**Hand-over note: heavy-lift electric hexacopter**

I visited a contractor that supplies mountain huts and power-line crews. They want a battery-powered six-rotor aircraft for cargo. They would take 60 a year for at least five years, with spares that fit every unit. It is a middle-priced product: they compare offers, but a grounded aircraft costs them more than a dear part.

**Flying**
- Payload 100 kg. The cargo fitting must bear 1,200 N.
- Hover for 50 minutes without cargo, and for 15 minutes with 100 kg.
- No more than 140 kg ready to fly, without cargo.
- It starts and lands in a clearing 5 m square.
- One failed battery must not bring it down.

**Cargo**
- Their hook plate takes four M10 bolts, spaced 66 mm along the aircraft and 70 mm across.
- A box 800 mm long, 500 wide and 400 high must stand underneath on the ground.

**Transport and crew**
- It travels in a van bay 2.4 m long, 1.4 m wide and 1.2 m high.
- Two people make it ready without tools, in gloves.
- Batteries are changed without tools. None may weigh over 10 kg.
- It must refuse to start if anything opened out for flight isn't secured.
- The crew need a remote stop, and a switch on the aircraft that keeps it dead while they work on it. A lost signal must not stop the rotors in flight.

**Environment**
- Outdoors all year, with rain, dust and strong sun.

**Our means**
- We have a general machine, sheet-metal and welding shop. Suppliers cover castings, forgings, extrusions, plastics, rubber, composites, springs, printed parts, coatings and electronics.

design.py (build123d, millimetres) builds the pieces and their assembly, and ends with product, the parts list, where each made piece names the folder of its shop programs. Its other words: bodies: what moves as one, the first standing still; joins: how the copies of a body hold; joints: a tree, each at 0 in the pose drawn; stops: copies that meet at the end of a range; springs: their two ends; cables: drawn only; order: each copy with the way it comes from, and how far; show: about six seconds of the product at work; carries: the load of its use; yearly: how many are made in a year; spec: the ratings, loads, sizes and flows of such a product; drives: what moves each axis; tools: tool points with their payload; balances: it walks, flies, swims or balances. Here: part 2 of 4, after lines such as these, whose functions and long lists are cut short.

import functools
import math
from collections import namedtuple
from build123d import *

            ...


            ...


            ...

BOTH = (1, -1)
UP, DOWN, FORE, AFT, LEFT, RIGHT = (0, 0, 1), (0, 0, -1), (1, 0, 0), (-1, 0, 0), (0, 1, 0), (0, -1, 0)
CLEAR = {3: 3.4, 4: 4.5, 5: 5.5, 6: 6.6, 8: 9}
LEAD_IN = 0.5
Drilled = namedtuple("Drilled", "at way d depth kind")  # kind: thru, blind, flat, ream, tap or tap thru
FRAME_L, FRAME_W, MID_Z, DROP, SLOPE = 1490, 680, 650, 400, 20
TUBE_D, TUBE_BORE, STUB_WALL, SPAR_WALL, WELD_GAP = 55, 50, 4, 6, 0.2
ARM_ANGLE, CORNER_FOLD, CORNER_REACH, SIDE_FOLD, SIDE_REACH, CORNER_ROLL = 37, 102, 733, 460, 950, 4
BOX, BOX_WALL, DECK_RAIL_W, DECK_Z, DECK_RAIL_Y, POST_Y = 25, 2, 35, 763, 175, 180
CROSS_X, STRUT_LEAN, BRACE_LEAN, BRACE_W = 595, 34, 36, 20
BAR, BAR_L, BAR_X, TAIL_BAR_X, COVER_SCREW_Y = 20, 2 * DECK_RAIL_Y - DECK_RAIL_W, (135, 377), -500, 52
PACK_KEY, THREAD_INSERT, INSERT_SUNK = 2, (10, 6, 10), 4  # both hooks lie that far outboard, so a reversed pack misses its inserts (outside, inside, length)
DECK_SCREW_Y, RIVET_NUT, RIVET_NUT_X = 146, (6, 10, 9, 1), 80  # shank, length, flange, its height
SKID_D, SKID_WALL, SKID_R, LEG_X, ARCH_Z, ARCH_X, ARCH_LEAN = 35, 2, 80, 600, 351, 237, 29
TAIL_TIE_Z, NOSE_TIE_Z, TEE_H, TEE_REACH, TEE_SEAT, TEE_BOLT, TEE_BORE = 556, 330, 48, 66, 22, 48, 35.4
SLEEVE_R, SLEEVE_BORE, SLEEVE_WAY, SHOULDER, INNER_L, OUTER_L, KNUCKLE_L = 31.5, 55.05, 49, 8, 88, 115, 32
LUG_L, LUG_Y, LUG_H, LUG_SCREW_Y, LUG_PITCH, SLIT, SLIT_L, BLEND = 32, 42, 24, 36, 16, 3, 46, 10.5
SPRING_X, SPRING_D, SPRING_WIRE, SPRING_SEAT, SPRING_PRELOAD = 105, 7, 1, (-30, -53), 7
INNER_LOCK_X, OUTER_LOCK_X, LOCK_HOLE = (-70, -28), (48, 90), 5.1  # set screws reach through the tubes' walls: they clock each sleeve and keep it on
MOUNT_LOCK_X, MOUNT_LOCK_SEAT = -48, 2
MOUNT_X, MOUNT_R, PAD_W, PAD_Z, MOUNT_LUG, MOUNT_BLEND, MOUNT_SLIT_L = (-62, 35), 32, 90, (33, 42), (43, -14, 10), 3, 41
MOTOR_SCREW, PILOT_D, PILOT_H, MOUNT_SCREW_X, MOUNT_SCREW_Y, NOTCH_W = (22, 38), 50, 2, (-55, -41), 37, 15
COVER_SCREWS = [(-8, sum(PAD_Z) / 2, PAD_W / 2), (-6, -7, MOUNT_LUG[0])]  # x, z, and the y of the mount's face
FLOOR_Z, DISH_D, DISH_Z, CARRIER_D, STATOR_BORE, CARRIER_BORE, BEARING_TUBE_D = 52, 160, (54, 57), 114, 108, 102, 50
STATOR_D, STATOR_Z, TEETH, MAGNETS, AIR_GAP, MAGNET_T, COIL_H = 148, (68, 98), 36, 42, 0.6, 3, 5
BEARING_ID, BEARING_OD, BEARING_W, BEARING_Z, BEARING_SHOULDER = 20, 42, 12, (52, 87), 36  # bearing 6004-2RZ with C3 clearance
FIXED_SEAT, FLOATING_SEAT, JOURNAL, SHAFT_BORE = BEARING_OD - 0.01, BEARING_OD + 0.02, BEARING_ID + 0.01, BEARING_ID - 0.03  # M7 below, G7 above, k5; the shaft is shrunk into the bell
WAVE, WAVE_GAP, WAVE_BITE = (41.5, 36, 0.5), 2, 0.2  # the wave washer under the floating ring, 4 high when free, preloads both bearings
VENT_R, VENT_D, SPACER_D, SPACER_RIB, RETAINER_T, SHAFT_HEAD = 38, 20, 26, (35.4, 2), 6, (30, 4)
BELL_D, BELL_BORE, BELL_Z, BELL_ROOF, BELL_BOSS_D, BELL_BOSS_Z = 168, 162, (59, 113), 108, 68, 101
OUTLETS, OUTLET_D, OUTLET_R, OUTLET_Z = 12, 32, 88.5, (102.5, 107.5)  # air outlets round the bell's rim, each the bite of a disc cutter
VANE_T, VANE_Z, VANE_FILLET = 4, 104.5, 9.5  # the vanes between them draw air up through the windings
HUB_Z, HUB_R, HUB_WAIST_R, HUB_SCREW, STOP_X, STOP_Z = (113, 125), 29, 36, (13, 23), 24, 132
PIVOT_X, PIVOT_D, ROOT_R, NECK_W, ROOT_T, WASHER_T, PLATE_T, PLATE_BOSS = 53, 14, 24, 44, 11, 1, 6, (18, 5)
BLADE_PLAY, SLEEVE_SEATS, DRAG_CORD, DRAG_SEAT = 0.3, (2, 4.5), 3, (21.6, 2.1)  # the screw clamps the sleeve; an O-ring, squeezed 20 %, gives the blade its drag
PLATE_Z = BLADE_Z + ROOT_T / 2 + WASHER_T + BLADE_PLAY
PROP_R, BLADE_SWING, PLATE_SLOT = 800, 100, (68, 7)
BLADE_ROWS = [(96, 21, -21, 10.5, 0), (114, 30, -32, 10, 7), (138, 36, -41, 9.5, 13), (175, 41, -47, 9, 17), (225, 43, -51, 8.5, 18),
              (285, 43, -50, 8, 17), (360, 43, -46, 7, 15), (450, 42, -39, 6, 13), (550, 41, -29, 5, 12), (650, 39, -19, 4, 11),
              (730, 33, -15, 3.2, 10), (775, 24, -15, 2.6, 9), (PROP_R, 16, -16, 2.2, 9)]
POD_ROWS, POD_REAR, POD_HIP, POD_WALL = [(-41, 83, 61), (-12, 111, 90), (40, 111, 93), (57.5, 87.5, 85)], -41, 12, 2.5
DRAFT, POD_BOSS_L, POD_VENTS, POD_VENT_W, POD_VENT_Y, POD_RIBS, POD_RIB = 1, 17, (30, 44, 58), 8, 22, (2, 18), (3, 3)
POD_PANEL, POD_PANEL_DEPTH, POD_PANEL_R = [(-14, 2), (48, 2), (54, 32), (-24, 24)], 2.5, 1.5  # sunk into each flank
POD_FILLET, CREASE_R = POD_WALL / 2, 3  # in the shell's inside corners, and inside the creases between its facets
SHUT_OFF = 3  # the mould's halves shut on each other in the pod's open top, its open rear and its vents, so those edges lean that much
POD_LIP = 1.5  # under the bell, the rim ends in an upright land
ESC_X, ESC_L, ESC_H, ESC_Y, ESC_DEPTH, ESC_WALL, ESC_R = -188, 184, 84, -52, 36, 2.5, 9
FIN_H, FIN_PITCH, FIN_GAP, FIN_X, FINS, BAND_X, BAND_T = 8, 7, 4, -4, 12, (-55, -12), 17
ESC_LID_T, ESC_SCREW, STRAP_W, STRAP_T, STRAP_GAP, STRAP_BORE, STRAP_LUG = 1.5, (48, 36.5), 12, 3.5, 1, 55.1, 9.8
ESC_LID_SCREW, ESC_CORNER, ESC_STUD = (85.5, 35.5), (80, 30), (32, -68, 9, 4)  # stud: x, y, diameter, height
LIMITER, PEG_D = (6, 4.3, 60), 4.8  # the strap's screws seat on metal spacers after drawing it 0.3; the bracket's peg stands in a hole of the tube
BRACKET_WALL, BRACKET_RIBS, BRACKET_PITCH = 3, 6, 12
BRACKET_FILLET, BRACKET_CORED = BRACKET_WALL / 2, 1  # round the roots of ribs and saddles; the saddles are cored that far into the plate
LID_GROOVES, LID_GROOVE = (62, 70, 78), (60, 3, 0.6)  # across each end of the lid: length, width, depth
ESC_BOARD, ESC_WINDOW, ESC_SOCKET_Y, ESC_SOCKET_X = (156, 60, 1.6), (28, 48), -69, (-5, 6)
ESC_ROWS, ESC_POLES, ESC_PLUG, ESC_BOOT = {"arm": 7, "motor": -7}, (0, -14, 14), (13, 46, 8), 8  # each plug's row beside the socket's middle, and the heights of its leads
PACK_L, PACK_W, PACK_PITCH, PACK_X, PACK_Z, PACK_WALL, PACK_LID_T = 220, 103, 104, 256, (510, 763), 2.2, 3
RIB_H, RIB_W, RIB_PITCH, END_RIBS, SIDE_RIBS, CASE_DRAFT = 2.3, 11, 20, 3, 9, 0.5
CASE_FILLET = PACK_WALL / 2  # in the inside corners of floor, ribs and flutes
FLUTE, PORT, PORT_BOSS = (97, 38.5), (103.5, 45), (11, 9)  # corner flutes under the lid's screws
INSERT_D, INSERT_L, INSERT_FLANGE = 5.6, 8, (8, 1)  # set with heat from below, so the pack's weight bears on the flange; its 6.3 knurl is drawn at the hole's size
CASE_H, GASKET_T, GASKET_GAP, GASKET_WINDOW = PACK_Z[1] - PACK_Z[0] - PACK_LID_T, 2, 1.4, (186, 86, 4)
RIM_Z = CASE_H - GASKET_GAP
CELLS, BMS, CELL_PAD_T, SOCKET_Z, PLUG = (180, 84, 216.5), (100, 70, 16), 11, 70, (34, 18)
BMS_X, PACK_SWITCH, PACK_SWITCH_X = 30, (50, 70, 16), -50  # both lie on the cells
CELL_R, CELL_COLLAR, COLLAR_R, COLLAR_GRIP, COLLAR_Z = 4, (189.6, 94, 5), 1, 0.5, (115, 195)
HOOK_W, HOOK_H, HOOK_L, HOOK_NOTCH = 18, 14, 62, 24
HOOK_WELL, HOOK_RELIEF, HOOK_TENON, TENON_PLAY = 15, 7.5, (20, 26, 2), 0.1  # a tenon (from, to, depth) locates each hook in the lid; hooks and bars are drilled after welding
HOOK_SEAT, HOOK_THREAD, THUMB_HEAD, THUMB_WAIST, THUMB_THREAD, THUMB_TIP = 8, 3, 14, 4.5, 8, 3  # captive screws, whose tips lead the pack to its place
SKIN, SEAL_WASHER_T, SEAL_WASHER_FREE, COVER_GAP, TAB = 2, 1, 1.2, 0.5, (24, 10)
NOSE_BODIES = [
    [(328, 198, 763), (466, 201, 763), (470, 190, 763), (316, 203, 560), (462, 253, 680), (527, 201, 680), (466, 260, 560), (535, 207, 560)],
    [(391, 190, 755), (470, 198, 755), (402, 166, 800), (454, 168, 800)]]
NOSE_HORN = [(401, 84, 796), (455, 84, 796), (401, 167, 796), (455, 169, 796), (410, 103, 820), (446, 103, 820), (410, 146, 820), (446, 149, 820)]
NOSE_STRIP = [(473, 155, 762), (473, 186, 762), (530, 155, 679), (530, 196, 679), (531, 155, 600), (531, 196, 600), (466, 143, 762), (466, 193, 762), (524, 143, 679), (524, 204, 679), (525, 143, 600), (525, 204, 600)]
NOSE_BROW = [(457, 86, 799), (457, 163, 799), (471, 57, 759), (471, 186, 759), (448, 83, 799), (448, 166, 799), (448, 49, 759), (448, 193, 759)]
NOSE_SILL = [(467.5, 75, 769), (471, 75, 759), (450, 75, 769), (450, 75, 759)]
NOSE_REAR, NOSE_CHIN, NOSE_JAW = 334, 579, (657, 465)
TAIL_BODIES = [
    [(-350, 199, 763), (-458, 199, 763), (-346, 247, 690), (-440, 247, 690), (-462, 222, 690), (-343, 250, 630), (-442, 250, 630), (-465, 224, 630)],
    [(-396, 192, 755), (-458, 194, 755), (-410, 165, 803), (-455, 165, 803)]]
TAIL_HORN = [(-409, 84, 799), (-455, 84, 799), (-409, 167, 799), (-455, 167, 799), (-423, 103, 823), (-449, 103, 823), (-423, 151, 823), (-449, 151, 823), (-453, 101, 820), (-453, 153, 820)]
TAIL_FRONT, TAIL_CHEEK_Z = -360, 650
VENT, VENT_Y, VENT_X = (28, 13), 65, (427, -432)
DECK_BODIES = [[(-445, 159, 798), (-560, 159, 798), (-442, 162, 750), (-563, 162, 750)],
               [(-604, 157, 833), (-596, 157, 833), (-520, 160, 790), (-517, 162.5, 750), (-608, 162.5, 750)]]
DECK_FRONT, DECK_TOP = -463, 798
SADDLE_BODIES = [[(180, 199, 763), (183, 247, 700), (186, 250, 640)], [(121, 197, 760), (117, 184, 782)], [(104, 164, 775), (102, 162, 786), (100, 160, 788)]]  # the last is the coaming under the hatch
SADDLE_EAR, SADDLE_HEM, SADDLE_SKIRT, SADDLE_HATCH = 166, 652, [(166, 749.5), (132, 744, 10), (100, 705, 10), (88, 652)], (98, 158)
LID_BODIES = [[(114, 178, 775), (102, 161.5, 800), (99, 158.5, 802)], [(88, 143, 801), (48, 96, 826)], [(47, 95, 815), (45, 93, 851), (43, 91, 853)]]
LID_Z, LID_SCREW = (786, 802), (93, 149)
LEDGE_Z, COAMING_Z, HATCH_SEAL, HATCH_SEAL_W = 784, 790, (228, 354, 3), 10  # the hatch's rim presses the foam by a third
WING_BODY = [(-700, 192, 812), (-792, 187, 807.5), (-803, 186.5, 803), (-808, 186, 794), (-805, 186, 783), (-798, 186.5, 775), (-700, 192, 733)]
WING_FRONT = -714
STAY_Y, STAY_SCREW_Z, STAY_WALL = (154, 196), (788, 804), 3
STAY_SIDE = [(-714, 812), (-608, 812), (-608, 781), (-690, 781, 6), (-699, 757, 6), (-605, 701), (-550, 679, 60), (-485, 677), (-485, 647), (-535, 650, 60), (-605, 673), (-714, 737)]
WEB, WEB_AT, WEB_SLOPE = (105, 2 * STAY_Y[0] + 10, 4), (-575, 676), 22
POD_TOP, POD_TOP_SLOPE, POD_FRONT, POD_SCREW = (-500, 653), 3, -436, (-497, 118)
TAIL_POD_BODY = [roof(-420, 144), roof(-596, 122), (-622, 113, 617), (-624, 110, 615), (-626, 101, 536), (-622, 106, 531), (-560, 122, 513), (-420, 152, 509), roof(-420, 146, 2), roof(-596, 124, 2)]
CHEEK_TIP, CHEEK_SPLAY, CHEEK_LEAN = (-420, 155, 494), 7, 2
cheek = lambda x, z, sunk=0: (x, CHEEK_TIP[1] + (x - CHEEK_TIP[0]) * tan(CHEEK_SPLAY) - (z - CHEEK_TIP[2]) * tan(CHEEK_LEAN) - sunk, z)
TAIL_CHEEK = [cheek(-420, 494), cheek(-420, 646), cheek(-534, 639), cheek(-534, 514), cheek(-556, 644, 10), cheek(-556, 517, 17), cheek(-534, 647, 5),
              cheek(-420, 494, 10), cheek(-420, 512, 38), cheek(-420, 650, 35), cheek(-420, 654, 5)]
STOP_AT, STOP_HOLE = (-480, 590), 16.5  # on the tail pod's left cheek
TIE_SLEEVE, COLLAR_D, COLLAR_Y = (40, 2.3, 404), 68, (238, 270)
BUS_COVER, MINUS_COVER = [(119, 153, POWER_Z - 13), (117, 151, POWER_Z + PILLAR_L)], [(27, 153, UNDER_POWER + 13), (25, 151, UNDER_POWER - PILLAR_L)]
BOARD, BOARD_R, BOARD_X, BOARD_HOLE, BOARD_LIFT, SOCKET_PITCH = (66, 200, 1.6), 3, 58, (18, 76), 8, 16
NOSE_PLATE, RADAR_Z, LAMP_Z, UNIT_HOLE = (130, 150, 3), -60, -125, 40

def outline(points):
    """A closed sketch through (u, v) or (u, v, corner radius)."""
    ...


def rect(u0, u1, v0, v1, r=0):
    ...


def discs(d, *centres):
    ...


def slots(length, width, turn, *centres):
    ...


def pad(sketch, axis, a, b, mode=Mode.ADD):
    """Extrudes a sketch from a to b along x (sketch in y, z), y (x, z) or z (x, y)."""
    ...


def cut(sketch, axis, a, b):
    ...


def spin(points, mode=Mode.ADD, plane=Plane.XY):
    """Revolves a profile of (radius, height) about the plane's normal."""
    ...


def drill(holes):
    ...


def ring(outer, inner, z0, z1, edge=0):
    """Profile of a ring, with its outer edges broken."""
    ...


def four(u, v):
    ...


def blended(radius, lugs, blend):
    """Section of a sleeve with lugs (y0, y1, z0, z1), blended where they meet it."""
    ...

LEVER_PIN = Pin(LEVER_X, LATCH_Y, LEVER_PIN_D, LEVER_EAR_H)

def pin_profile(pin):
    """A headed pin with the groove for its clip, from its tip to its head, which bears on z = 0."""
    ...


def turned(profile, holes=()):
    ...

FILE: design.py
def make_lever_pin(): return turned(pin_profile(LEVER_PIN))
def make_latch_spring(): return turned(ring(SPRING_D, SPRING_D - 2 * SPRING_WIRE, 0, SPRING_SEAT[0] - SPRING_SEAT[1]))


def arm_tube(reach, roll):
    """Turned over, its second holes for mount and controller lean the rotor the other way."""
    holes = [(x, angle) for x in OUTER_LOCK_X for angle in (90, 270)] + [(reach + x, angle) for x in (MOUNT_LOCK_X, ESC_X) for angle in (roll, 180 - roll)]
    with BuildPart() as tube:
        spin(ring(TUBE_D, TUBE_BORE, 0, reach - SHOULDER + MOUNT_X[1]), plane=Plane.YZ)
        drill([Drilled((x - SHOULDER, 0, 0), (0, -cos(angle), -sin(angle)), LOCK_HOLE, TUBE_D, "thru") for x, angle in holes])
    return tube.part


def make_corner_tube(): return arm_tube(CORNER_REACH, CORNER_ROLL)
def make_side_tube(): return arm_tube(SIDE_REACH, 0)


# ---------------------------------------------------------------- motor
MOUNT_HOLES = ([Drilled((x, y, PAD_Z[1]), DOWN, CLEAR[6], PAD_Z[1] - PAD_Z[0], "thru") for x, y in four(*MOTOR_SCREW)]
               + [Drilled((x, MOUNT_SCREW_Y, MOUNT_LUG[1]), UP, CLEAR[5], -MOUNT_LUG[1] - SLIT / 2, "thru") for x in MOUNT_SCREW_X]
               + [Drilled((x, MOUNT_SCREW_Y, -SLIT / 2), UP, 5, MOUNT_LUG[2] + SLIT / 2, "tap thru") for x in MOUNT_SCREW_X]
               + [Drilled((x, side * y, z), (0, -side, 0), 4, 9.5, "tap") for x, z, y in COVER_SCREWS for side in BOTH]
               + [Drilled((MOUNT_LOCK_X, -MOUNT_LUG[0], 0), LEFT, d, depth, kind) for d, depth, kind in ((5, MOUNT_LUG[0] - TUBE_D / 2 + 1, "tap thru"), (9.5, MOUNT_LOCK_SEAT, "flat"))])


def mount_section():
    return blended(MOUNT_R, [(-PAD_W / 2, PAD_W / 2, *PAD_Z), (-20, 20, 0, PAD_Z[0]), (-MOUNT_LUG[0], MOUNT_LUG[0], *MOUNT_LUG[1:])], MOUNT_BLEND)


def make_motor_mount():
    with BuildPart() as mount:
        pad(mount_section(), "x", *MOUNT_X)
        cut(discs(SLEEVE_BORE), "x", *MOUNT_X)
        cut(discs(PILOT_D + 0.1), "z", PAD_Z[1] - PILOT_H - 0.5, PAD_Z[1])
        cut(slots(2 * MOUNT_SLIT_L, SLIT, 0, (MOUNT_X[0], 0)), "y", 0, PAD_W)
        for x, side in four(MOTOR_SCREW[0], 1):  # room for the motor screws and their key
            cut(rect(x - NOTCH_W / 2, x + NOTCH_W / 2, MOUNT_LUG[1] - 10, MOUNT_LUG[2] + 10), "y", side * MOUNT_R, side * PAD_W)
        drill(MOUNT_HOLES)
    return mount.part


CARRIER_TOP = BEARING_Z[1] + BEARING_W
CARRIER_OUTSIDE = [(PILOT_D / 2 - LEAD_IN, PAD_Z[1] - PILOT_H), (PILOT_D / 2, PAD_Z[1] - PILOT_H + LEAD_IN), (PILOT_D / 2, PAD_Z[1]), (STATOR_BORE / 2, PAD_Z[1]), (STATOR_BORE / 2, DISH_Z[0]),
                   (DISH_D / 2, DISH_Z[0]), (DISH_D / 2, DISH_Z[1]), (CARRIER_D / 2, DISH_Z[1]), (CARRIER_D / 2, STATOR_Z[0]), (STATOR_BORE / 2 - 0.03, STATOR_Z[0]),
                   (STATOR_BORE / 2 - 0.03, CARRIER_TOP - LEAD_IN), (STATOR_BORE / 2 - 0.03 - LEAD_IN, CARRIER_TOP)]
WAVE_Z = BEARING_Z[1] - WAVE_GAP
CARRIER_INSIDE = [(FLOATING_SEAT / 2 + LEAD_IN, CARRIER_TOP), (FLOATING_SEAT / 2, CARRIER_TOP - LEAD_IN), (FLOATING_SEAT / 2, WAVE_Z), (BEARING_SHOULDER / 2, WAVE_Z),
                  (BEARING_SHOULDER / 2, BEARING_Z[0] + BEARING_W), (FIXED_SEAT / 2, BEARING_Z[0] + BEARING_W), (FIXED_SEAT / 2, PAD_Z[1] - PILOT_H + LEAD_IN), (FIXED_SEAT / 2 + LEAD_IN, PAD_Z[1] - PILOT_H)]
DISH_VENT_R, DISH_VENT_D = 68, 16
LEAD_WAY, LEAD_NOTCH, GLAND_L, GLAND_LIP = 240, (61, 19, 4), 14, 1.5  # the leads and their grommet slide into a notch in the dish's rim (floor, half width, corner), so the plug stays on
GLAND_HOLES = [(7, -7.5), (7, 2), (7, 11.5), (2, -15)]  # diameter, and place across the notch
CARRIER_HOLES = ([Drilled((x, y, PAD_Z[1]), UP, 6, FLOOR_Z - PAD_Z[1], "tap thru") for x, y in four(*MOTOR_SCREW)]
                 + [Drilled((VENT_R * cos(a), VENT_R * sin(a), PAD_Z[1]), UP, VENT_D, FLOOR_Z - PAD_Z[1], "thru") for a in (-18, 18, 90, 162, 198, 270)]
                 + [Drilled((DISH_VENT_R * cos(a), DISH_VENT_R * sin(a), DISH_Z[0]), UP, DISH_VENT_D, DISH_Z[1] - DISH_Z[0], "thru") for a in range(0, 360, 30) if a != LEAD_WAY])


def lead_notch(end, grow=0):
    floor, half, r = LEAD_NOTCH
    return outline([(floor - grow, half + grow, r + grow), (floor - grow, -half - grow, r + grow), (end, -half - grow), (end, half + grow)])


def make_motor_grommet():  # the notch lies toward +x
    end = LEAD_NOTCH[0] + GLAND_L
    with BuildPart() as grommet:
        pad(lead_notch(end, GLAND_LIP), "z", DISH_Z[0] - GLAND_LIP, DISH_Z[1] + GLAND_LIP)
        cut(lead_notch(end, 2 * GLAND_LIP), "z", *DISH_Z)
        pad(lead_notch(end), "z", *DISH_Z)
        for d, y in GLAND_HOLES:
            cut(discs(d, (DISH_VENT_R, y)), "z", PAD_Z[1], STATOR_Z[0])
    return grommet.part


def make_carrier():
    with BuildPart() as carrier:
        spin(CARRIER_OUTSIDE + CARRIER_INSIDE)
        spin(ring(CARRIER_BORE, BEARING_TUBE_D, FLOOR_Z, CARRIER_TOP), Mode.SUBTRACT)
        cut(Rot(0, 0, LEAD_WAY) * lead_notch(DISH_D / 2), "z", *DISH_Z)
        drill(CARRIER_HOLES)
    return carrier.part


def make_stator():
    r = STATOR_D / 2
    with BuildPart() as stator:
        with BuildSketch(Plane.XY.offset(STATOR_Z[0])):
            Circle(r)
            Circle(r - 2, mode=Mode.SUBTRACT)
            with PolarLocations(r - 1, TEETH, 180 / TEETH):
                Rectangle(4, 2.5, mode=Mode.SUBTRACT)
            Circle(STATOR_BORE / 2 + 5)
            with PolarLocations(r - 8.5, TEETH):
                Rectangle(15, 5)
            Circle(STATOR_BORE / 2, mode=Mode.SUBTRACT)
        extrude(amount=STATOR_Z[1] - STATOR_Z[0])
        with Locations((0, 0, sum(STATOR_Z) / 2)), PolarLocations(r - 8.5, TEETH):
            Box(12, 9.6, STATOR_Z[1] - STATOR_Z[0] + 2 * COIL_H)
    return stator.part


def make_magnet_ring():
    inner = STATOR_D / 2 + AIR_GAP
    with BuildPart() as magnets:
        with BuildSketch(Plane.XY.offset(STATOR_Z[0] - 1)):
            Circle(BELL_BORE / 2 - 0.03)
            Circle(inner + MAGNET_T, mode=Mode.SUBTRACT)
            with PolarLocations(inner + MAGNET_T / 2 + 0.25, MAGNETS):
                Rectangle(MAGNET_T + 0.5, 9.5)
        extrude(amount=STATOR_Z[1] - STATOR_Z[0] + 2)
    return magnets.part


BELL_OUTSIDE = [(BELL_D / 2 - LEAD_IN, BELL_Z[0]), (BELL_D / 2, BELL_Z[0] + LEAD_IN), (BELL_D / 2, BELL_ROOF), (BELL_D / 2 - 2, BELL_ROOF + 2), (HUB_WAIST_R + 4, BELL_Z[1])]
BELL_INSIDE = [(SHAFT_BORE / 2 + LEAD_IN, BELL_Z[1]), (SHAFT_BORE / 2, BELL_Z[1] - LEAD_IN), (SHAFT_BORE / 2, CARRIER_TOP), (SPACER_D / 2, CARRIER_TOP), (SPACER_D / 2, BELL_BOSS_Z),
               (BELL_BOSS_D / 2, BELL_BOSS_Z), (BELL_BOSS_D / 2, VANE_Z), (BELL_BORE / 2 - 2, VANE_Z), (BELL_BORE / 2 - 2, STATOR_Z[1] + 1),
               (BELL_BORE / 2, STATOR_Z[1] + 1), (BELL_BORE / 2, BELL_Z[0] + LEAD_IN), (BELL_BORE / 2 + LEAD_IN, BELL_Z[0])]
OUTLET_PLACES = [(OUTLET_R * cos(360 * k / OUTLETS), OUTLET_R * sin(360 * k / OUTLETS)) for k in range(OUTLETS)]
BELL_HOLES = [Drilled((x, y, BELL_Z[1]), DOWN, 6, BELL_Z[1] - BELL_BOSS_Z, "tap thru") for x, y in four(*HUB_SCREW)]
SHAFT_END = BEARING_Z[0] + 0.3
SHAFT = [(0, SHAFT_END), (JOURNAL / 2 - LEAD_IN, SHAFT_END), (JOURNAL / 2, SHAFT_END + LEAD_IN), (JOURNAL / 2, BELL_Z[1]), (SHAFT_HEAD[0] / 2, BELL_Z[1]),
         (SHAFT_HEAD[0] / 2, BELL_Z[1] + SHAFT_HEAD[1] - LEAD_IN), (SHAFT_HEAD[0] / 2 - LEAD_IN, BELL_Z[1] + SHAFT_HEAD[1]), (0, BELL_Z[1] + SHAFT_HEAD[1])]
SHAFT_HOLES = [Drilled((0, 0, SHAFT_END), UP, 8, 18, "tap"), Drilled((0, 0, SHAFT[-1][1]), DOWN, 12, 32, "blind")]
SPACER_Z = (BEARING_Z[0] + BEARING_W, BEARING_Z[1])
RIB_Z = [(sum(SPACER_Z) + k * SPACER_RIB[1]) / 2 for k in (-1, 1)]  # the rib centres the spacer in the carrier, for the shaft to find
SPACER_BORE = BEARING_ID + 0.3
SPACER = [(SPACER_BORE / 2, SPACER_Z[0] + LEAD_IN), (SPACER_BORE / 2 + LEAD_IN, SPACER_Z[0]), (SPACER_D / 2, SPACER_Z[0]), (SPACER_D / 2, RIB_Z[0]), (SPACER_RIB[0] / 2, RIB_Z[0]),
          (SPACER_RIB[0] / 2, RIB_Z[1]), (SPACER_D / 2, RIB_Z[1]), (SPACER_D / 2, SPACER_Z[1]), (SPACER_BORE / 2 + LEAD_IN, SPACER_Z[1]), (SPACER_BORE / 2, SPACER_Z[1] - LEAD_IN)]
RETAINER_Z = BEARING_Z[0] - RETAINER_T
RETAINER = [(9, RETAINER_Z), *ring(SPACER_D, CLEAR[8], RETAINER_Z, BEARING_Z[0], LEAD_IN)[1:], (CLEAR[8] / 2, RETAINER_Z + 4.5)]
PIVOT_SLEEVE = ring(PIVOT_D - 0.05, 8.2, HUB_Z[1] - SLEEVE_SEATS[0], PLATE_Z + SLEEVE_SEATS[1], LEAD_IN)


def make_bell():
    half, apex = 180 / OUTLETS, VANE_T / 2 / sin(180 / OUTLETS)
    with BuildSketch() as passage:
        add(outline([(apex, 0), *[(apex + BELL_D * cos(half), side * BELL_D * sin(half)) for side in BOTH]]))
        Circle(BELL_BORE / 2 - 2, mode=Mode.INTERSECT)
        fillet(passage.vertices().filter_by(lambda v: abs(v.Y) > 1 or v.X < apex + 1), VANE_FILLET)
    with BuildSketch() as fan:
        with PolarLocations(0, OUTLETS):
            add(passage.sketch)
    with BuildPart() as bell:
        spin(BELL_OUTSIDE + BELL_INSIDE)
        cut(fan.sketch, "z", VANE_Z, BELL_ROOF)
        cut(discs(OUTLET_D, *OUTLET_PLACES), "z", *OUTLET_Z)
        drill(BELL_HOLES)
    return bell.part


def make_wave_washer():
    outer, inner, t = WAVE
    swing = (WAVE_GAP - t) / 2 + WAVE_BITE
    with BuildSketch() as strip:
        with BuildLine():
            edges = [Spline(*[(k * (outer + inner) / 16, (WAVE_GAP + side * t) / 2 + swing * cos(45 * k)) for k in range(-5, 6)]) for side in BOTH]
            for end in (0, 1):
                Line(edges[0] @ end, edges[1] @ end)
        make_face()
    with BuildPart() as washer:
        spin(ring(outer, inner, -WAVE_GAP, 2 * WAVE_GAP))
        pad(strip.sketch, "y", -outer, outer, Mode.INTERSECT)
    return washer.part


def make_shaft(): return turned(SHAFT, SHAFT_HOLES)
def make_spacer(): return turned(SPACER)
def make_retainer(): return turned(RETAINER)
def make_pivot_sleeve(): return turned(PIVOT_SLEEVE)
def make_bearing_inner(): return turned(ring(27, BEARING_ID, 0, BEARING_W))
def make_bearing_outer(): return turned(ring(BEARING_OD, 27.6, 0, BEARING_W, 0.3))


# ---------------------------------------------------------------- propeller: the blades lie along x
HUB_SEAT_Z = STOP_Z - 6
HUB_HOLES = ([Drilled((x, y, STOP_Z), DOWN, CLEAR[6], STOP_Z - HUB_Z[0], "thru") for x, y in four(*HUB_SCREW)]
             + [Drilled((x, y, STOP_Z), DOWN, 11, STOP_Z - HUB_SEAT_Z, "flat") for x, y in four(*HUB_SCREW)]
             + [Drilled((side * PIVOT_X, 0, HUB_Z[1]), DOWN, 8, HUB_Z[1] - HUB_Z[0], "tap thru") for side in BOTH])
STOP_Y = (NECK_W / 2 - (STOP_X - PIVOT_X) * sin(-BLADE_SWING)) / cos(BLADE_SWING)  # the corner that a folded blade's neck meets
PLATE_HOLES = [Drilled((side * PIVOT_X, 0, PLATE_Z + PLATE_T + PLATE_BOSS[1]), DOWN, 8.4, PLATE_T + PLATE_BOSS[1], "thru") for side in BOTH]


def make_hub():
    with BuildPart() as hub:
        with BuildSketch() as plan:
            SlotCenterToCenter(2 * PIVOT_X, 2 * HUB_R)
            Rectangle(2 * STOP_X, 2 * STOP_Y)
            fillet([v for v in plan.vertices() if abs(abs(v.X) - STOP_X) < 0.1 and abs(v.Y) < HUB_R + 0.1], 5.5)
        pad(plan.sketch, "z", *HUB_Z)
        pad(rect(-STOP_X, STOP_X, -STOP_Y, STOP_Y), "z", HUB_Z[1], STOP_Z)
        cut(discs(SHAFT_HEAD[0] + 0.06), "z", HUB_Z[0], STOP_Z)
        cut(discs(PIVOT_D, (PIVOT_X, 0), (-PIVOT_X, 0)), "z", HUB_Z[1] - SLEEVE_SEATS[0], HUB_Z[1])
        drill(HUB_HOLES)
    return hub.part


def make_top_plate():
    pivots, top = [(side * PIVOT_X, 0) for side in BOTH], PLATE_Z + PLATE_T
    with BuildPart() as plate:
        with BuildSketch() as plan:
            add(discs(2 * ROOT_R, *pivots))
            Rectangle(2 * PIVOT_X, 28)
            fillet([v for v in plan.vertices() if abs(abs(v.Y) - 14) < 0.1], 12)
        pad(plan.sketch, "z", PLATE_Z, top)
        pad(discs(PLATE_BOSS[0], *pivots), "z", top, top + PLATE_BOSS[1])
        cut(slots(*PLATE_SLOT, 0, (0, 0)), "z", PLATE_Z, top)
        cut(discs(PIVOT_D, *pivots), "z", PLATE_Z, PLATE_Z + SLEEVE_SEATS[1])
        cut(discs(DRAG_SEAT[0], *pivots), "z", PLATE_Z, PLATE_Z + DRAG_SEAT[1])
        drill(PLATE_HOLES)
    return plate.part


def make_blade_washer(): return turned(ring(2 * ROOT_R, PIVOT_D + 0.3, 0, WASHER_T))


def make_ccw_blade():
    """About its pivot; the leading edge lies at +y."""
    with BuildPart() as blade:
        for r, lead, trail, thick, angle in BLADE_ROWS:
            stations = [(1 - cos(22.5 * k)) / 2 for k in range(9)]
            chord = lambda t, side: (y := lead + (trail - lead) * t, y * tan(angle) + side * 1.3 * thick * math.sqrt(t) * (1 - t) + 4 * t * (1 - t) * thick * angle / 50)
            with BuildSketch(Plane.YZ.offset(r - PIVOT_X)):
                with BuildLine():
                    for side in BOTH:
                        Spline(*[chord(t, side) for t in stations])
                make_face()
        loft()
        with BuildSketch() as root:
            Circle(ROOT_R)
            add(outline([(0, NECK_W / 2), (54, NECK_W / 2, 8), (54, -NECK_W / 2, 8), (0, -NECK_W / 2)]))
            Circle(PIVOT_D / 2 + 0.05, mode=Mode.SUBTRACT)
        pad(root.sketch, "z", -ROOT_T / 2, ROOT_T / 2)
    return blade.part


def make_cw_blade():
    with BuildPart() as blade:
        add(mirror(make_ccw_blade(), Plane.XZ, mode=Mode.PRIVATE))
    return blade.part


# ---------------------------------------------------------------- pod and speed controller
POD_MOUTH = Plane((POD_REAR, 0, 0), z_dir=(cos(SHUT_OFF), -sin(SHUT_OFF), 0))


def pod_plan(row, inset, lean=DRAFT):
    """Half a row's outline, that far inside the skin; it meets the seam at that lean."""
    nose, half = row[1] - inset, row[2] - inset
    with BuildSketch() as plan:
        with BuildLine():
            Polyline((nose, 0), (POD_REAR - 1, 0), (POD_REAR - 1, half), (POD_HIP, half))
            Spline((POD_HIP, half), (POD_HIP + (nose - POD_HIP) * cos(45), half * sin(45)), (nose, 0), tangents=[FORE, (sin(lean), -cos(lean), 0)])
        make_face()
    return plan.sketch


def pod_opening():
    return pod_plan(POD_ROWS[-1], POD_LIP, SHUT_OFF)


def pod_body(wall):
    """The left half of the pod, that far inside its skin."""
    with BuildPart() as pod:
        loft([Plane.XY.offset(row[0]) * pod_plan(row, k * wall).face() for row, k in zip(POD_ROWS, (1.4, 1.1, 1.1, 1.4))], ruled=True)
        split(bisect_by=Plane((0, 0, POD_ROWS[0][0] + wall), z_dir=(0, -sin(DRAFT), cos(DRAFT))))
    return pod.part


def pod_panel(wall):
    """What the sunken panel takes from a body that lies that far inside the skin."""
    floor, plan = pod_body(wall + POD_PANEL_DEPTH), outline([(x, z, POD_PANEL_R) for x, z in POD_PANEL])
    with BuildPart() as panel:
        pad(offset(plan, wall, mode=Mode.PRIVATE) if wall else plan, "y", POD_ROWS[0][2], 2 * POD_ROWS[0][2])
        add(floor, mode=Mode.SUBTRACT)
        if not wall:  # round the panel's floor
            fillet(Shell(panel.faces().sort_by(Axis.Y)[:2]).edges(), POD_FILLET)
    return panel.part


def pod_vents():
    tip = POD_VENT_W / 2 - POD_VENT_Y * tan(SHUT_OFF)
    return Sketch() + [outline([(x - POD_VENT_W / 2, 0), (x + POD_VENT_W / 2, 0), (x + tip, POD_VENT_Y, 2), (x - tip, POD_VENT_Y, 2)]) for x in POD_VENTS]

def pod_skin():
    """The left half as one solid, with draft toward its flank."""
    body, panel, (rib_w, rib_h) = pod_body(0), pod_panel(0), POD_RIB
    with BuildPart() as skin:
        add(body)
        split(bisect_by=Plane((0, 0, POD_ROWS[-1][0]), z_dir=(0, -sin(DRAFT), -cos(DRAFT))))
        split(bisect_by=POD_MOUTH)
        add(panel, mode=Mode.SUBTRACT)
        for x in POD_RIBS:
            extrude(Plane.XZ * rect(x - rib_w / 2, x + rib_w / 2, POD_ROWS[0][0] - rib_h, POD_ROWS[0][0] + POD_WALL).face(), POD_VENT_Y, dir=LEFT, taper=DRAFT)
        for x, z, y in COVER_SCREWS:
            spin([(0, 0), (4, 0), (4 + 40 * tan(DRAFT), 40), (0, 40)], Mode.SUBTRACT, Plane((x, y + POD_BOSS_L, z), z_dir=LEFT))
    return skin.part


def pod_room():
    """What is hollow in the left half, round the screws' bosses."""
    body, panel = pod_body(POD_WALL), pod_panel(POD_WALL)
    (z0, _, half0), (z1, _, half1) = POD_ROWS[1:3]
    with BuildPart() as room:
        add(body)
        level = room.edges().filter_by(lambda e: abs((e @ 0 - e @ 1).Z) < POD_WALL)
        fillet(level.filter_by(lambda e: e.center().X > POD_REAR and e.center().Y > POD_WALL and e.center().Z < z1 + POD_WALL), CREASE_R)
        add(panel, mode=Mode.SUBTRACT)
        fillet(room.edges(Select.NEW), POD_FILLET)
        for x, z, y in COVER_SCREWS:
            step, wall = POD_BOSS_L - POD_WALL, half0 + (half1 - half0) * (z - z0) / (z1 - z0) - POD_WALL - y
            root = 6 + (wall - step) * tan(DRAFT)
            spin([(CLEAR[4] / 2 + 0.15, 0), (4.1, 0), (4.1 + step * tan(DRAFT), step, POD_FILLET), (6, step), (root, wall - POD_FILLET, POD_FILLET), (root + 3 * POD_FILLET, wall + POD_FILLET), (2.2, wall + POD_FILLET), (2.2, POD_BOSS_L)],
                 Mode.SUBTRACT, Plane((x, y, z), z_dir=LEFT))
    return room.part


def make_left_pod_shell():
    skin, room = pod_skin(), pod_room()
    with BuildPart() as shell:
        add(skin)
        add(room, mode=Mode.SUBTRACT)
        cut(pod_opening(), "z", POD_ROWS[-1][0] - 2 * POD_WALL, POD_ROWS[-1][0] + POD_WALL)
        cut(pod_vents(), "z", POD_ROWS[0][0], POD_ROWS[0][0] + 2 * POD_WALL)
    return shell.part


def make_right_pod_shell():
    with BuildPart() as shell:
        add(mirror(make_left_pod_shell(), Plane.XZ, mode=Mode.PRIVATE))
    return shell.part


ESC_BACK = ESC_Y - ESC_DEPTH
FIN_GAPS = [FIN_X + k * FIN_PITCH for k in range(FINS)] + [BAND_X[0] - k * FIN_PITCH for k in (1, 2, 3)]
ESC_HOLES = [Drilled((x, ESC_Y, z), RIGHT, m, depth, "tap") for m, depth, places in ((4, 10, ESC_SCREW), (3, 6, ESC_LID_SCREW)) for x, z in four(*places)]


def make_esc_case():
    x, z = ESC_L / 2, ESC_H / 2
    with BuildPart() as case:
        pad(rect(-x, x, -z, z, ESC_R), "y", ESC_BACK - FIN_H, ESC_Y)
        pad(rect(*BAND_X, -z, z), "y", ESC_BACK - BAND_T, ESC_BACK - FIN_H)
        pad(discs(ESC_STUD[2], *[(side * ESC_STUD[0], ESC_STUD[1]) for side in BOTH]), "z", -z - ESC_STUD[3], z + ESC_STUD[3])
        for gap in FIN_GAPS:
            cut(rect(gap - FIN_GAP / 2, gap + FIN_GAP / 2, -z, z), "y", ESC_BACK - FIN_H, ESC_BACK)
        corner = [(x - ESC_WALL, ESC_CORNER[1], 5.5), (*ESC_CORNER, 3.5), (ESC_CORNER[0], z - ESC_WALL, 5.5)]
        with BuildSketch() as room:
            add(outline([(a * u, b * v, r) for a, b in ((1, 1), (-1, 1), (-1, -1), (1, -1)) for u, v, r in corner[::a * b]]))
            add(discs(10, *four(*ESC_SCREW)), mode=Mode.SUBTRACT)
            fillet([v for v in room.vertices() if abs(abs(v.X) - ESC_SCREW[0]) < 6 and abs(v.Y) > z - ESC_WALL - 0.1], 5.5)
        cut(room.sketch, "y", ESC_BACK + ESC_WALL, ESC_Y)
        cut(rect(BAND_X[0] + ESC_WALL, BAND_X[1] - ESC_WALL, -30, 30, 6), "y", ESC_BACK - BAND_T + ESC_WALL, ESC_Y)
        cut(rect(ESC_SOCKET_Y - ESC_WINDOW[0] / 2, ESC_SOCKET_Y + ESC_WINDOW[0] / 2, -ESC_WINDOW[1] / 2, ESC_WINDOW[1] / 2, 4), "x", x - ESC_WALL, x)
        drill(ESC_HOLES)
    return case.part


def esc_nose(row, grip=0):
    """A plug's nose: the arm's has one corner cut off, the motor's two."""
    u, v, key = ESC_PLUG[0] / 2 - 1 + grip, ESC_PLUG[1] / 2 - 2 + grip, 4
    return outline([(-u, -v), *([(u, -v)] if row == "arm" else [(u - key, -v), (u, key - v)]), (u, v - key), (u - key, v), (-u, v)])


def make_esc_socket():  # its flange lies on the case, at z = 0
    with BuildPart() as socket:
        pad(rect(0.1 - ESC_WINDOW[0] / 2, ESC_WINDOW[0] / 2 - 0.1, 0.1 - ESC_WINDOW[1] / 2, ESC_WINDOW[1] / 2 - 0.1, 4), "z", ESC_SOCKET_X[0], 0)
        plate((ESC_WINDOW[0] + 4, ESC_WINDOW[1] + 4, ESC_SOCKET_X[1]), 5)
        for row, y in ESC_ROWS.items():
            cut(Pos(y, 0) * esc_nose(row), "z", ESC_SOCKET_X[1] - ESC_PLUG[2], ESC_SOCKET_X[1])
    return socket.part


def esc_plug(row):
    with BuildPart() as plug:
        pad(esc_nose(row, 0.03), "z", -ESC_PLUG[2], 0)
        plate(ESC_PLUG, 3)
        with Locations(*[(0, z, ESC_PLUG[2] + ESC_BOOT / 2) for z in ESC_POLES]):
            Cone(6, 4.5, ESC_BOOT)
    return plug.part


def make_arm_plug(): return esc_plug("arm")
def make_motor_plug(): return esc_plug("motor")


def make_esc_lid():
    with BuildPart() as lid:
        pad(rect(-ESC_L / 2, ESC_L / 2, -ESC_H / 2, ESC_H / 2, ESC_R), "z", 0, ESC_LID_T)
        for m, places in ((4, ESC_SCREW), (3, ESC_LID_SCREW)):
            cut(discs(CLEAR[m], *four(*places)), "z", 0, ESC_LID_T)
        cut(slots(*LID_GROOVE[:2], 90, *[(side * x, 0) for x in LID_GROOVES for side in BOTH]), "z", ESC_LID_T - LID_GROOVE[2], ESC_LID_T)
    return lid.part


def make_esc_module():  # potted power stage: board, transistors on their heat spreader, capacitors
    x, z, t = ESC_BOARD[0] / 2, ESC_BOARD[1] / 2, ESC_BOARD[2]
    floor = ESC_BACK + ESC_WALL
    with BuildPart() as module:
        pad(rect(FIN_X, x - 2, -z + 2, z - 2), "y", floor, floor + 3)
        for k in range(6):
            for row in BOTH:
                pad(rect(FIN_X + 3 + 13 * k, FIN_X + 13 + 13 * k, row * 6, row * 22), "y", floor + 3, floor + 6)
        pad(rect(-x, x, -z, z, 3), "y", floor + 6, floor + 6 + t)
        pad(discs(16, *[(sum(BAND_X) / 2 + dx, dz) for dx in (-9, 9) for dz in (-18, 0, 18)]), "y", ESC_BACK - BAND_T + ESC_WALL + 1, floor + 6)
        pad(rect(-74, -60, -7, 7), "y", floor + 6 + t, floor + 8 + t)
        pad(rect(x - 16, x - 2, -21, 21), "y", floor + 6 + t, ESC_Y - 2)
    return module.part


BRACKET_Y = ESC_Y + ESC_LID_T


def make_esc_bracket():
    x, z, root = ESC_SCREW[0] + STRAP_W / 2, ESC_H / 2, BRACKET_Y + BRACKET_WALL
    ends, height, rim = [(side * ESC_SCREW[0], 0) for side in BOTH], -STRAP_GAP - root, 2 * BRACKET_FILLET
    on_plate, plan = Plane((0, root, 0), x_dir=FORE, z_dir=LEFT), rect(-x, x, -z, z, STRAP_W / 2).face()
    with BuildPart() as bounds:
        extrude(on_plate * plan, -BRACKET_WALL)
        extrude(on_plate * plan, height, taper=DRAFT * 0.6)
    with BuildPart() as bracket:
        pad(rect(-x - rim, x + rim, -z - rim, z + rim), "y", BRACKET_Y, root)
        extrude([on_plate * face for face in slots(ESC_H - 0.4, STRAP_W - 0.4, 90, *ends).faces()], height, taper=DRAFT * 0.6)
        for at in ends:
            loft([on_plate.offset(h) * rect(at[0] - w, at[0] + w, -29.5 - w / 2, 29.5 + w / 2, BRACKET_FILLET + 0.2).face() for h, w in ((-BRACKET_CORED, 1.9), (height, 2.9))], mode=Mode.SUBTRACT)
        for k in range(BRACKET_RIBS):
            middle = (k - (BRACKET_RIBS - 1) / 2) * BRACKET_PITCH
            loft([on_plate.offset(h) * rect(middle - t / 2, middle + t / 2, -half, half).face() for h, t, half in ((0, BRACKET_WALL, z - 3), (height, BRACKET_WALL - 1, TUBE_D / 2 + STRAP_T))])
        loft([on_plate.offset(h) * rect(-BRACKET_PITCH / 2, BRACKET_PITCH / 2, -t / 2, t / 2).face() for h, t in ((0, BRACKET_WALL), (height, BRACKET_WALL - 1))])  # ties the peg to its ribs
        inboard = bracket.edges().filter_by(lambda e: abs(e.center().X) < x and abs(e.center().Z) < z)
        tie = inboard.filter_by(lambda e: abs(e.center().X) < BRACKET_PITCH / 2 and abs(e.center().Z) < BRACKET_WALL and e.length > height)
        fillet(inboard.filter_by_position(Axis.Y, BRACKET_Y, root + 0.01) + tie, BRACKET_FILLET)
        add(bounds.part, mode=Mode.INTERSECT)
        cut(discs(STRAP_BORE), "x", -x, x)
        extrude(on_plate * discs(PEG_D + 0.4).face(), -TUBE_BORE / 2 - root, taper=DRAFT / 2)
        extrude([on_plate.offset(-BRACKET_WALL) * face for face in discs(LIMITER[0] + 0.1, *four(*ESC_SCREW)).faces()], height + BRACKET_WALL, taper=-0.6 * DRAFT, mode=Mode.SUBTRACT)
    return bracket.part


def make_esc_strap():
    x, z = ESC_SCREW[0] + STRAP_W / 2, ESC_H / 2
    with BuildPart() as strap:
        pad(discs(TUBE_D + 4), "x", -x, x)
        cut(rect(STRAP_W + 8 - x, x - STRAP_W - 8, -21, 21, 8), "y", 0, TUBE_D)
        for side in BOTH:
            pad(discs(TUBE_D + 2 * STRAP_T), "x", side * (x - STRAP_W), side * x)
            pad(rect(-STRAP_LUG, STRAP_LUG, -z, z, 2), "x", side * (x - STRAP_W), side * x)
        cut(discs(STRAP_BORE), "x", -x, x)
        cut(rect(-TUBE_D, STRAP_GAP, -ESC_H, ESC_H), "x", -x, x)
        cut(discs(LIMITER[0] + 0.3, *four(*ESC_SCREW)), "y", 0, STRAP_LUG)
    return strap.part


# ---------------------------------------------------------------- battery pack: z from its underside, the socket at -x
def case_inset(z):
    return (RIM_Z - z) * tan(CASE_DRAFT)


def case_corners(wall):
    """The ribbed outline at the rim, anticlockwise, that far inside the skin."""
    x, y, rib, fx, fy = (v - wall for v in (PACK_L / 2, PACK_W / 2, RIB_W / 2, *FLUTE))
    ribs = lambda count, crest: [(RIB_PITCH * (k - (count - 1) / 2) + u, crest - h) for k in range(count) for u, h in ((-rib, RIB_H), (-rib, 0), (rib, 0), (rib, RIB_H))]
    corner = [(x - RIB_H, fy), (fx, fy), (fx, y - RIB_H)]
    half = [(v, u) for u, v in ribs(END_RIBS, x)] + corner + ribs(SIDE_RIBS, y)[::-1] + [(-u, v) for u, v in corner[::-1]]
    return half + [(-u, -v) for u, v in half]


def case_body(wall):
    """The skin, or the room inside the wall. The wall's inside corners are rounded: the skin's hollow edges, and the room's proud ones."""
    corners = case_corners(wall)
    points = [Vector(*p, RIM_Z) for p in corners]
    hollow = [b for a, b, c in zip(points[-1:] + points, points, points[1:] + points[:1]) if (b - a).cross(c - b).Z < 0]
    with BuildPart() as body:
        pad(outline(corners), "z", wall, RIM_Z)
        draft(body.faces().filter_by(Plane.XY, reverse=True), Plane.XY.offset(RIM_Z), -CASE_DRAFT)
        floor, upright, _ = body.edges().group_by(Axis.Z)
        roots = upright.filter_by(lambda e: e @ 0 in hollow or e @ 1 in hollow)
        fillet(floor + (upright - roots) if wall else roots, CASE_FILLET)
    return body.part


def pack_tub():
    """The case as it leaves the mould."""
    skin, room, foot = case_body(0), case_body(PACK_WALL), CASE_H - PORT_BOSS[1]
    with BuildPart() as tub:
        add(skin)
        for a, b in four(1, 1):
            pad(rect(a * (FLUTE[0] - 1), a * PACK_L / 2, b * (FLUTE[1] - 1), b * PACK_W / 2, 3), "z", RIM_Z - PACK_WALL, RIM_Z)
            spin([(0, foot), (PORT_BOSS[0] / 2 - 0.15, foot), (PORT_BOSS[0] / 2, RIM_Z), (PORT_BOSS[0] / 2, CASE_H), (0, CASE_H)], plane=Plane((a * PORT[0], b * PORT[1], 0)))
        add(room, mode=Mode.SUBTRACT)
        cut(discs(INSERT_D, *four(*PORT)), "z", foot, CASE_H)
    return tub.part


def make_pack_case():
    tub = pack_tub()
    with BuildPart() as case:
        add(tub)
        cut(rect(-PLUG[0] / 2, PLUG[0] / 2, SOCKET_Z - PLUG[1] / 2, SOCKET_Z + PLUG[1] / 2, 4), "x", -PACK_L / 2, 10 - PACK_L / 2)
    return case.part


GASKET_CORNER = [(PACK_L / 2, FLUTE[1] + 1), (FLUTE[0] + 1, FLUTE[1] + 1), (FLUTE[0] + 1, PACK_W / 2)]
GASKET = [(a * x, b * y, 1) for a, b in ((1, 1), (-1, 1), (-1, -1), (1, -1)) for x, y in GASKET_CORNER[::a * b]]


def make_lid_gasket():  # closed-cell foam, squeezed 30 % when the lid meets its bosses
    w, h, r = GASKET_WINDOW
    with BuildPart() as gasket:
        pad(outline(GASKET), "z", 0, GASKET_T)
        cut(rect(-w / 2, w / 2, -h / 2, h / 2, r), "z", 0, GASKET_T)
    return gasket.part


HOOKS_X = [x + PACK_KEY - PACK_X for x in BAR_X]


def make_pack_lid():
    with BuildPart() as lid:
        pad(rect(-PACK_L / 2, PACK_L / 2, -PACK_W / 2, PACK_W / 2, 3), "z", 0, PACK_LID_T)
        for x, way in zip(HOOKS_X, BOTH):
            cut(rect(x + way * (HOOK_TENON[0] - TENON_PLAY), x + way * (HOOK_TENON[1] + TENON_PLAY), -HOOK_W / 2 - TENON_PLAY, HOOK_W / 2 + TENON_PLAY), "z", 0, PACK_LID_T)
        for x, y in four(*PORT):
            spin([(0, 0), (CLEAR[4] / 2, 0), (CLEAR[4] / 2, PACK_LID_T - 2.25), (4.5, PACK_LID_T), (0, PACK_LID_T)], Mode.SUBTRACT, Plane((x, y, 0)))
    return lid.part


HOOK_HOLES = [Drilled((0, 0, HOOK_H), DOWN, 6, HOOK_H, "tap thru"), Drilled((0, 0, HOOK_H), DOWN, HOOK_WELL, HOOK_H - HOOK_SEAT, "flat"), Drilled((0, 0, 0), UP, HOOK_RELIEF, HOOK_SEAT - HOOK_THREAD, "flat")]
THUMB_Z = (-HOOK_SEAT - INSERT_SUNK, -HOOK_SEAT - INSERT_SUNK - THUMB_THREAD)


def make_thumb_screw():
    """Screwed through the hook's thread, it turns freely on its waist; the D-ring folds into its head."""
    head, waist, top = THUMB_HEAD / 2, THUMB_WAIST / 2, HOOK_H - HOOK_SEAT
    with BuildPart() as screw:
        spin([(0, THUMB_Z[1] - THUMB_TIP), (waist - 1, THUMB_Z[1] - THUMB_TIP), (waist, THUMB_Z[1]), (3, THUMB_Z[1]), (3, THUMB_Z[0]), (waist, THUMB_Z[0]), (waist, 0), (head, 0), (head, top), (0, top)])
        spin(ring(THUMB_HEAD - 4, THUMB_HEAD - 6, top - 2, top), Mode.SUBTRACT)
    return screw.part


def make_thread_insert(): return turned(ring(*THREAD_INSERT[:2], -THREAD_INSERT[2], 0))
def make_pack_insert(): return turned([(2, -INSERT_FLANGE[1]), (INSERT_FLANGE[0] / 2, -INSERT_FLANGE[1]), (INSERT_FLANGE[0] / 2, 0), (INSERT_D / 2, 0), (INSERT_D / 2, INSERT_L), (2, INSERT_L)])


def hook_side():
    near, far, deep = HOOK_TENON
    return outline([(-9, 0), (-9, HOOK_H, 4), (18, HOOK_H, 8), (30, 5, 8), (HOOK_L - 9, 3, 1), (HOOK_L - 9, 0), (far, 0), (far, -deep), (near, -deep), (near, 0)])


def make_pack_hook():
    with BuildPart() as hook:
        pad(hook_side(), "y", -HOOK_W / 2, HOOK_W / 2)
        drill(HOOK_HOLES)
    return hook.part


def unit(size, edge=2, holes=()):
    """A bought box that stands on z = 0."""
    with BuildPart() as box:
        pad(rect(-size[0] / 2, size[0] / 2, -size[1] / 2, size[1] / 2, edge), "z", 0, size[2])
        drill(holes)
    return box.part


def make_cells():  # eighteen pouch cells under their protection board
    with BuildPart() as cells:
        pad(rect(-CELLS[0] / 2, CELLS[0] / 2, -CELLS[1] / 2, CELLS[1] / 2, CELL_R), "z", 0, CELLS[2])
        for k in range(1, 18):
            x = CELLS[0] * (k / 18 - 0.5)
            cut(rect(x - 0.5, x + 0.5, -CELLS[1], CELLS[1]), "z", CELLS[2] - 4, CELLS[2])
        pad(rect(BMS_X - BMS[0] / 2, BMS_X + BMS[0] / 2, -BMS[1] / 2, BMS[1] / 2, 2), "z", CELLS[2], CELLS[2] + BMS[2])
    return cells.part


def make_pack_switch(): return unit(PACK_SWITCH)
def make_cell_pad(): return unit((*CELLS[:2], CELL_PAD_T), CELL_R)


def make_cell_collar():
    with BuildPart() as collar:
        plate(CELL_COLLAR, COLLAR_R)
        cut(rect(COLLAR_GRIP - CELLS[0] / 2, CELLS[0] / 2 - COLLAR_GRIP, COLLAR_GRIP - CELLS[1] / 2, CELLS[1] / 2 - COLLAR_GRIP, CELL_R), "z", 0, CELL_COLLAR[2])
    return collar.part


def make_pack_socket():  # its mouth at z = 0, its flange inside the case
    with BuildPart() as socket:
        pad(rect(-PLUG[0] / 2 + 0.1, PLUG[0] / 2 - 0.1, -PLUG[1] / 2 + 0.1, PLUG[1] / 2 - 0.1, 4), "z", -12, 0)
        pad(rect(-PLUG[0] / 2 - 8, PLUG[0] / 2 + 8, -PLUG[1] / 2 - 3, PLUG[1] / 2 + 3, 4), "z", -RIB_H - PACK_WALL - 2, -RIB_H - PACK_WALL)
        cut(plug_nose(), "z", -8, 0)
    return socket.part


def plug_nose():
    return outline([(-14, -6), (14, -6), (14, 2), (10, 6), (-14, 6)])


def make_pack_plug():  # keyed
    with BuildPart() as plug:
        pad(offset(plug_nose(), 0.03, kind=Kind.INTERSECTION, mode=Mode.PRIVATE), "z", -8, 0)
        pad(rect(-PLUG[0] / 2, PLUG[0] / 2, -PLUG[1] / 2, PLUG[1] / 2, 3), "z", 0, 26)
    return plug.part


# ---------------------------------------------------------------- covers
def mirrored(points, fore_and_aft=False):
    return [(a * x, b * y, z) for x, y, z in points for b in BOTH for a in (BOTH if fore_and_aft else (1,))]


def horns(points):
    return [[(x, side * y, z) for x, y, z in points] for side in BOTH]


FORMS = {"nose_cap": [mirrored(b) for b in NOSE_BODIES] + horns(NOSE_HORN) + horns(NOSE_STRIP) + horns(NOSE_BROW) + [mirrored(NOSE_SILL)],
         "tail_cover": [mirrored(b) for b in TAIL_BODIES] + horns(TAIL_HORN),
         "tail_deck": [mirrored(b) for b in DECK_BODIES], "saddle": [mirrored(b, True) for b in SADDLE_BODIES], "lid": [mirrored(b, True) for b in LID_BODIES],
         "wing": [mirrored(WING_BODY)], "tail_pod": [mirrored(TAIL_POD_BODY)] + horns(TAIL_CHEEK), "bus_cover": [mirrored(BUS_COVER, True)], "minus_cover": [mirrored(MINUS_COVER, True)]}


@functools.cache
def facet_bodies(name):
    return [ConvexPolyhedron(points, align=None, mode=Mode.PRIVATE).clean().solid() for points in FORMS[name]]


def shell(name):
    """A sheet drawn over the facet bodies."""
    for body in facet_bodies(name):
        add(body.offset_3d([], SKIN, kind=Kind.ARC))
    for body in facet_bodies(name):
        add(body, mode=Mode.SUBTRACT)


def trim(x=(-999, 999), z=(0, 999)):
    pad(rect(*x, -999, 999), "z", *z, Mode.INTERSECT)


def pack_edge(x, way):
    """The lip over the pack bar at x, with the packs toward way: the bay, three hook notches and two screw holes."""
    edge = x + way * BAR / 2
    with BuildSketch() as bay:
        add(rect(edge, edge + way * 100, -BAR_L / 2, BAR_L / 2, 4))
        for y in (-PACK_PITCH, 0, PACK_PITCH):
            add(rect(x + math.copysign(PACK_KEY, x) - way * 10, edge + way * 10, y - HOOK_NOTCH / 2, y + HOOK_NOTCH / 2, 4))
        add(discs(CLEAR[5], (x, COVER_SCREW_Y), (x, -COVER_SCREW_Y)))
    cut(bay.sketch, "z", DECK_Z - 1, DECK_Z + 10)


def vents(x):
    cut(slots(*VENT, 0, *[(x, k * VENT_Y) for k in (-1, 0, 1)]), "z", 790, 830)


def make_nose_cap():
    with BuildPart() as cap:
        shell("nose_cap")
        trim(x=(NOSE_REAR, 999), z=(NOSE_CHIN, 999))
        cut(outline([(NOSE_REAR, NOSE_JAW[0]), (NOSE_JAW[1], NOSE_CHIN), (NOSE_REAR, NOSE_CHIN)]), "y", -FRAME_W, FRAME_W)
        pack_edge(BAR_X[1], -1)
        vents(VENT_X[0])
    return cap.part


RAIL_WAY = (205, DECK_Z + 4, -450)  # half width, top and front of the way for the deck rails


def make_tail_cover():
    with BuildPart() as cover:
        shell("tail_cover")
        trim(x=(-999, TAIL_FRONT), z=(TAIL_CHEEK_Z, 999))
        cut(rect(-RAIL_WAY[0], RAIL_WAY[0], 0, RAIL_WAY[1], 6), "x", -500, RAIL_WAY[2])
        pack_edge(-BAR_X[1], 1)
        vents(VENT_X[1])
    return cover.part


def make_tail_deck():
    with BuildPart() as deck:
        shell("tail_deck")
        trim(x=(-999, DECK_FRONT), z=(DECK_Z + COVER_GAP, 999))
        cut(discs(CLEAR[5], *[(TAIL_BAR_X, side * PACK_PITCH) for side in BOTH]), "z", DECK_Z, 999)
    return deck.part


def make_saddle():
    with BuildPart() as saddle:
        shell("saddle")
        trim(x=(-SADDLE_EAR, SADDLE_EAR), z=(SADDLE_HEM, 999))
        for way in BOTH:
            cut(outline([(way * x, *rest) for x, *rest in [*SADDLE_SKIRT, (SADDLE_EAR, SADDLE_HEM)]]), "y", -FRAME_W, FRAME_W)
            pack_edge(way * BAR_X[0], way)
        cut(discs(TUBE_D + 7, (0, MID_Z)), "y", -FRAME_W, FRAME_W)
        cut(rect(-SADDLE_HATCH[0], SADDLE_HATCH[0], -SADDLE_HATCH[1], SADDLE_HATCH[1], 6), "z", DECK_Z, 999)
    return saddle.part


def make_lid():
    with BuildPart() as lid:
        shell("lid")
        trim(z=(LID_Z[0], 999))
        cut(discs(CLEAR[4], *four(*LID_SCREW)), "z", LID_Z[1] - 1, 999)
    return lid.part


def make_hatch_seal():  # closed-cell foam
    w, h = HATCH_SEAL[0] / 2 - HATCH_SEAL_W, HATCH_SEAL[1] / 2 - HATCH_SEAL_W - 2
    with BuildPart() as seal:
        plate(HATCH_SEAL, 5)
        cut(rect(-w, w, -h, h, 3), "z", 0, HATCH_SEAL[2])
    return seal.part


def make_wing():
    with BuildPart() as wing:
        shell("wing")
        trim(x=(-999, WING_FRONT))
    return wing.part


ON_POD = Location((POD_TOP[0], 0, POD_TOP[1]), (0, -POD_TOP_SLOPE, 0))  # the tail pod's roof, inside
RADIO_X = 25
TAIL_POD_HOLES = [(POD_SCREW[0] - POD_TOP[0], side * POD_SCREW[1]) for side in BOTH] + [(RADIO_X, side * UNIT_HOLE) for side in BOTH]
ON_CHEEK = Location(Plane(cheek(*STOP_AT), z_dir=(tan(CHEEK_SPLAY), -1, -tan(CHEEK_LEAN))))  # inside, z inward


def make_tail_pod():
    with BuildPart() as pod:
        shell("tail_pod")
        trim(x=(-999, POD_FRONT))
        cut(discs(TIE_SLEEVE[0] + 0.4, (-LEG_X, TAIL_TIE_Z)), "y", -FRAME_W, FRAME_W)
        with Locations(ON_POD), Locations(*TAIL_POD_HOLES):
            Cylinder(CLEAR[4] / 2, 20, mode=Mode.SUBTRACT)
        with Locations(ON_CHEEK):
            Cylinder(STOP_HOLE / 2, 20, mode=Mode.SUBTRACT)
    return pod.part


ON_WEB = Location((WEB_AT[0], 0, WEB_AT[1]), (0, WEB_SLOPE, 0))


def make_left_stay():
    y0, y1 = STAY_Y
    post = POST_Y + BOX / 2
    with BuildPart() as stay:
        pad(outline(STAY_SIDE), "y", y0, y1)
        cut(offset(outline(STAY_SIDE), -STAY_WALL, mode=Mode.PRIVATE), "y", y0 + 8, y1 - STAY_WALL)
        cut(rect(WING_FRONT + 8, -CROSS_X, 770, 820), "y", y0, POST_Y - 5)
        cut(discs(14, (-523, 663.5)), "y", y0, y0 + 8)  # lets the powder out
        pad(rect(-610, -CROSS_X + 11, 781, 812, 2), "y", post, post + 5)
        spigot = pad(rect(WING_FRONT - 25, WING_FRONT, 730, 820), "y", y0, y1, Mode.PRIVATE)
        add(spigot & facet_bodies("wing")[0])
        with Locations(ON_POD * Location((TAIL_POD_HOLES[0][0], 0, SKIN + SEAL_WASHER_T))):
            with Locations((0, (POD_SCREW[1] - 10 + y0 + 5) / 2, TAB[1] / 2)):
                Box(TAB[0], y0 + 5 - POD_SCREW[1] + 10, TAB[1])
            with Locations((0, POD_SCREW[1], 0)):
                Cylinder(CLEAR[4] / 2, 3 * TAB[1], mode=Mode.SUBTRACT)
        with Locations(ON_WEB * Location((0, 0, WEB[2] / 2))):
            Box(WEB[0] + 0.4, WEB[1] + 0.4, WEB[2] + 0.2, mode=Mode.SUBTRACT)
        cut(discs(CLEAR[4], *[(-CROSS_X, z) for z in STAY_SCREW_Z]), "y", post, post + 5)
    return stay.part


def make_right_stay():
    with BuildPart() as stay:
        add(mirror(make_left_stay(), Plane.XZ, mode=Mode.PRIVATE))
    return stay.part


def make_web():
    with BuildPart() as web:
        pad(rect(-WEB[0] / 2, WEB[0] / 2, -WEB[1] / 2, WEB[1] / 2), "z", 0, WEB[2])
    return web.part


def make_collar():
    r, (y0, y1) = COLLAR_D / 2, COLLAR_Y
    with BuildPart() as collar:
        spin([(TUBE_D / 2, y0), (r - 3.1, y0), (r - 3.1, y0 + 15), (r, y0 + 15), (r, y1 - 4), (r - 3, y1), (TUBE_D / 2, y1)], plane=Plane((0, 0, 0), z_dir=LEFT))
        split(bisect_by=Plane.XY)
    return collar.part


# ---------------------------------------------------------------- electrics
DECK_FIXINGS, AVIONICS_FIXINGS = four(BAR_X[0], DECK_SCREW_Y), four(RIVET_NUT_X, DECK_RAIL_Y)
BOARD_FIXINGS = [(BOARD_X + x, y) for x, y in four(*BOARD_HOLE)]
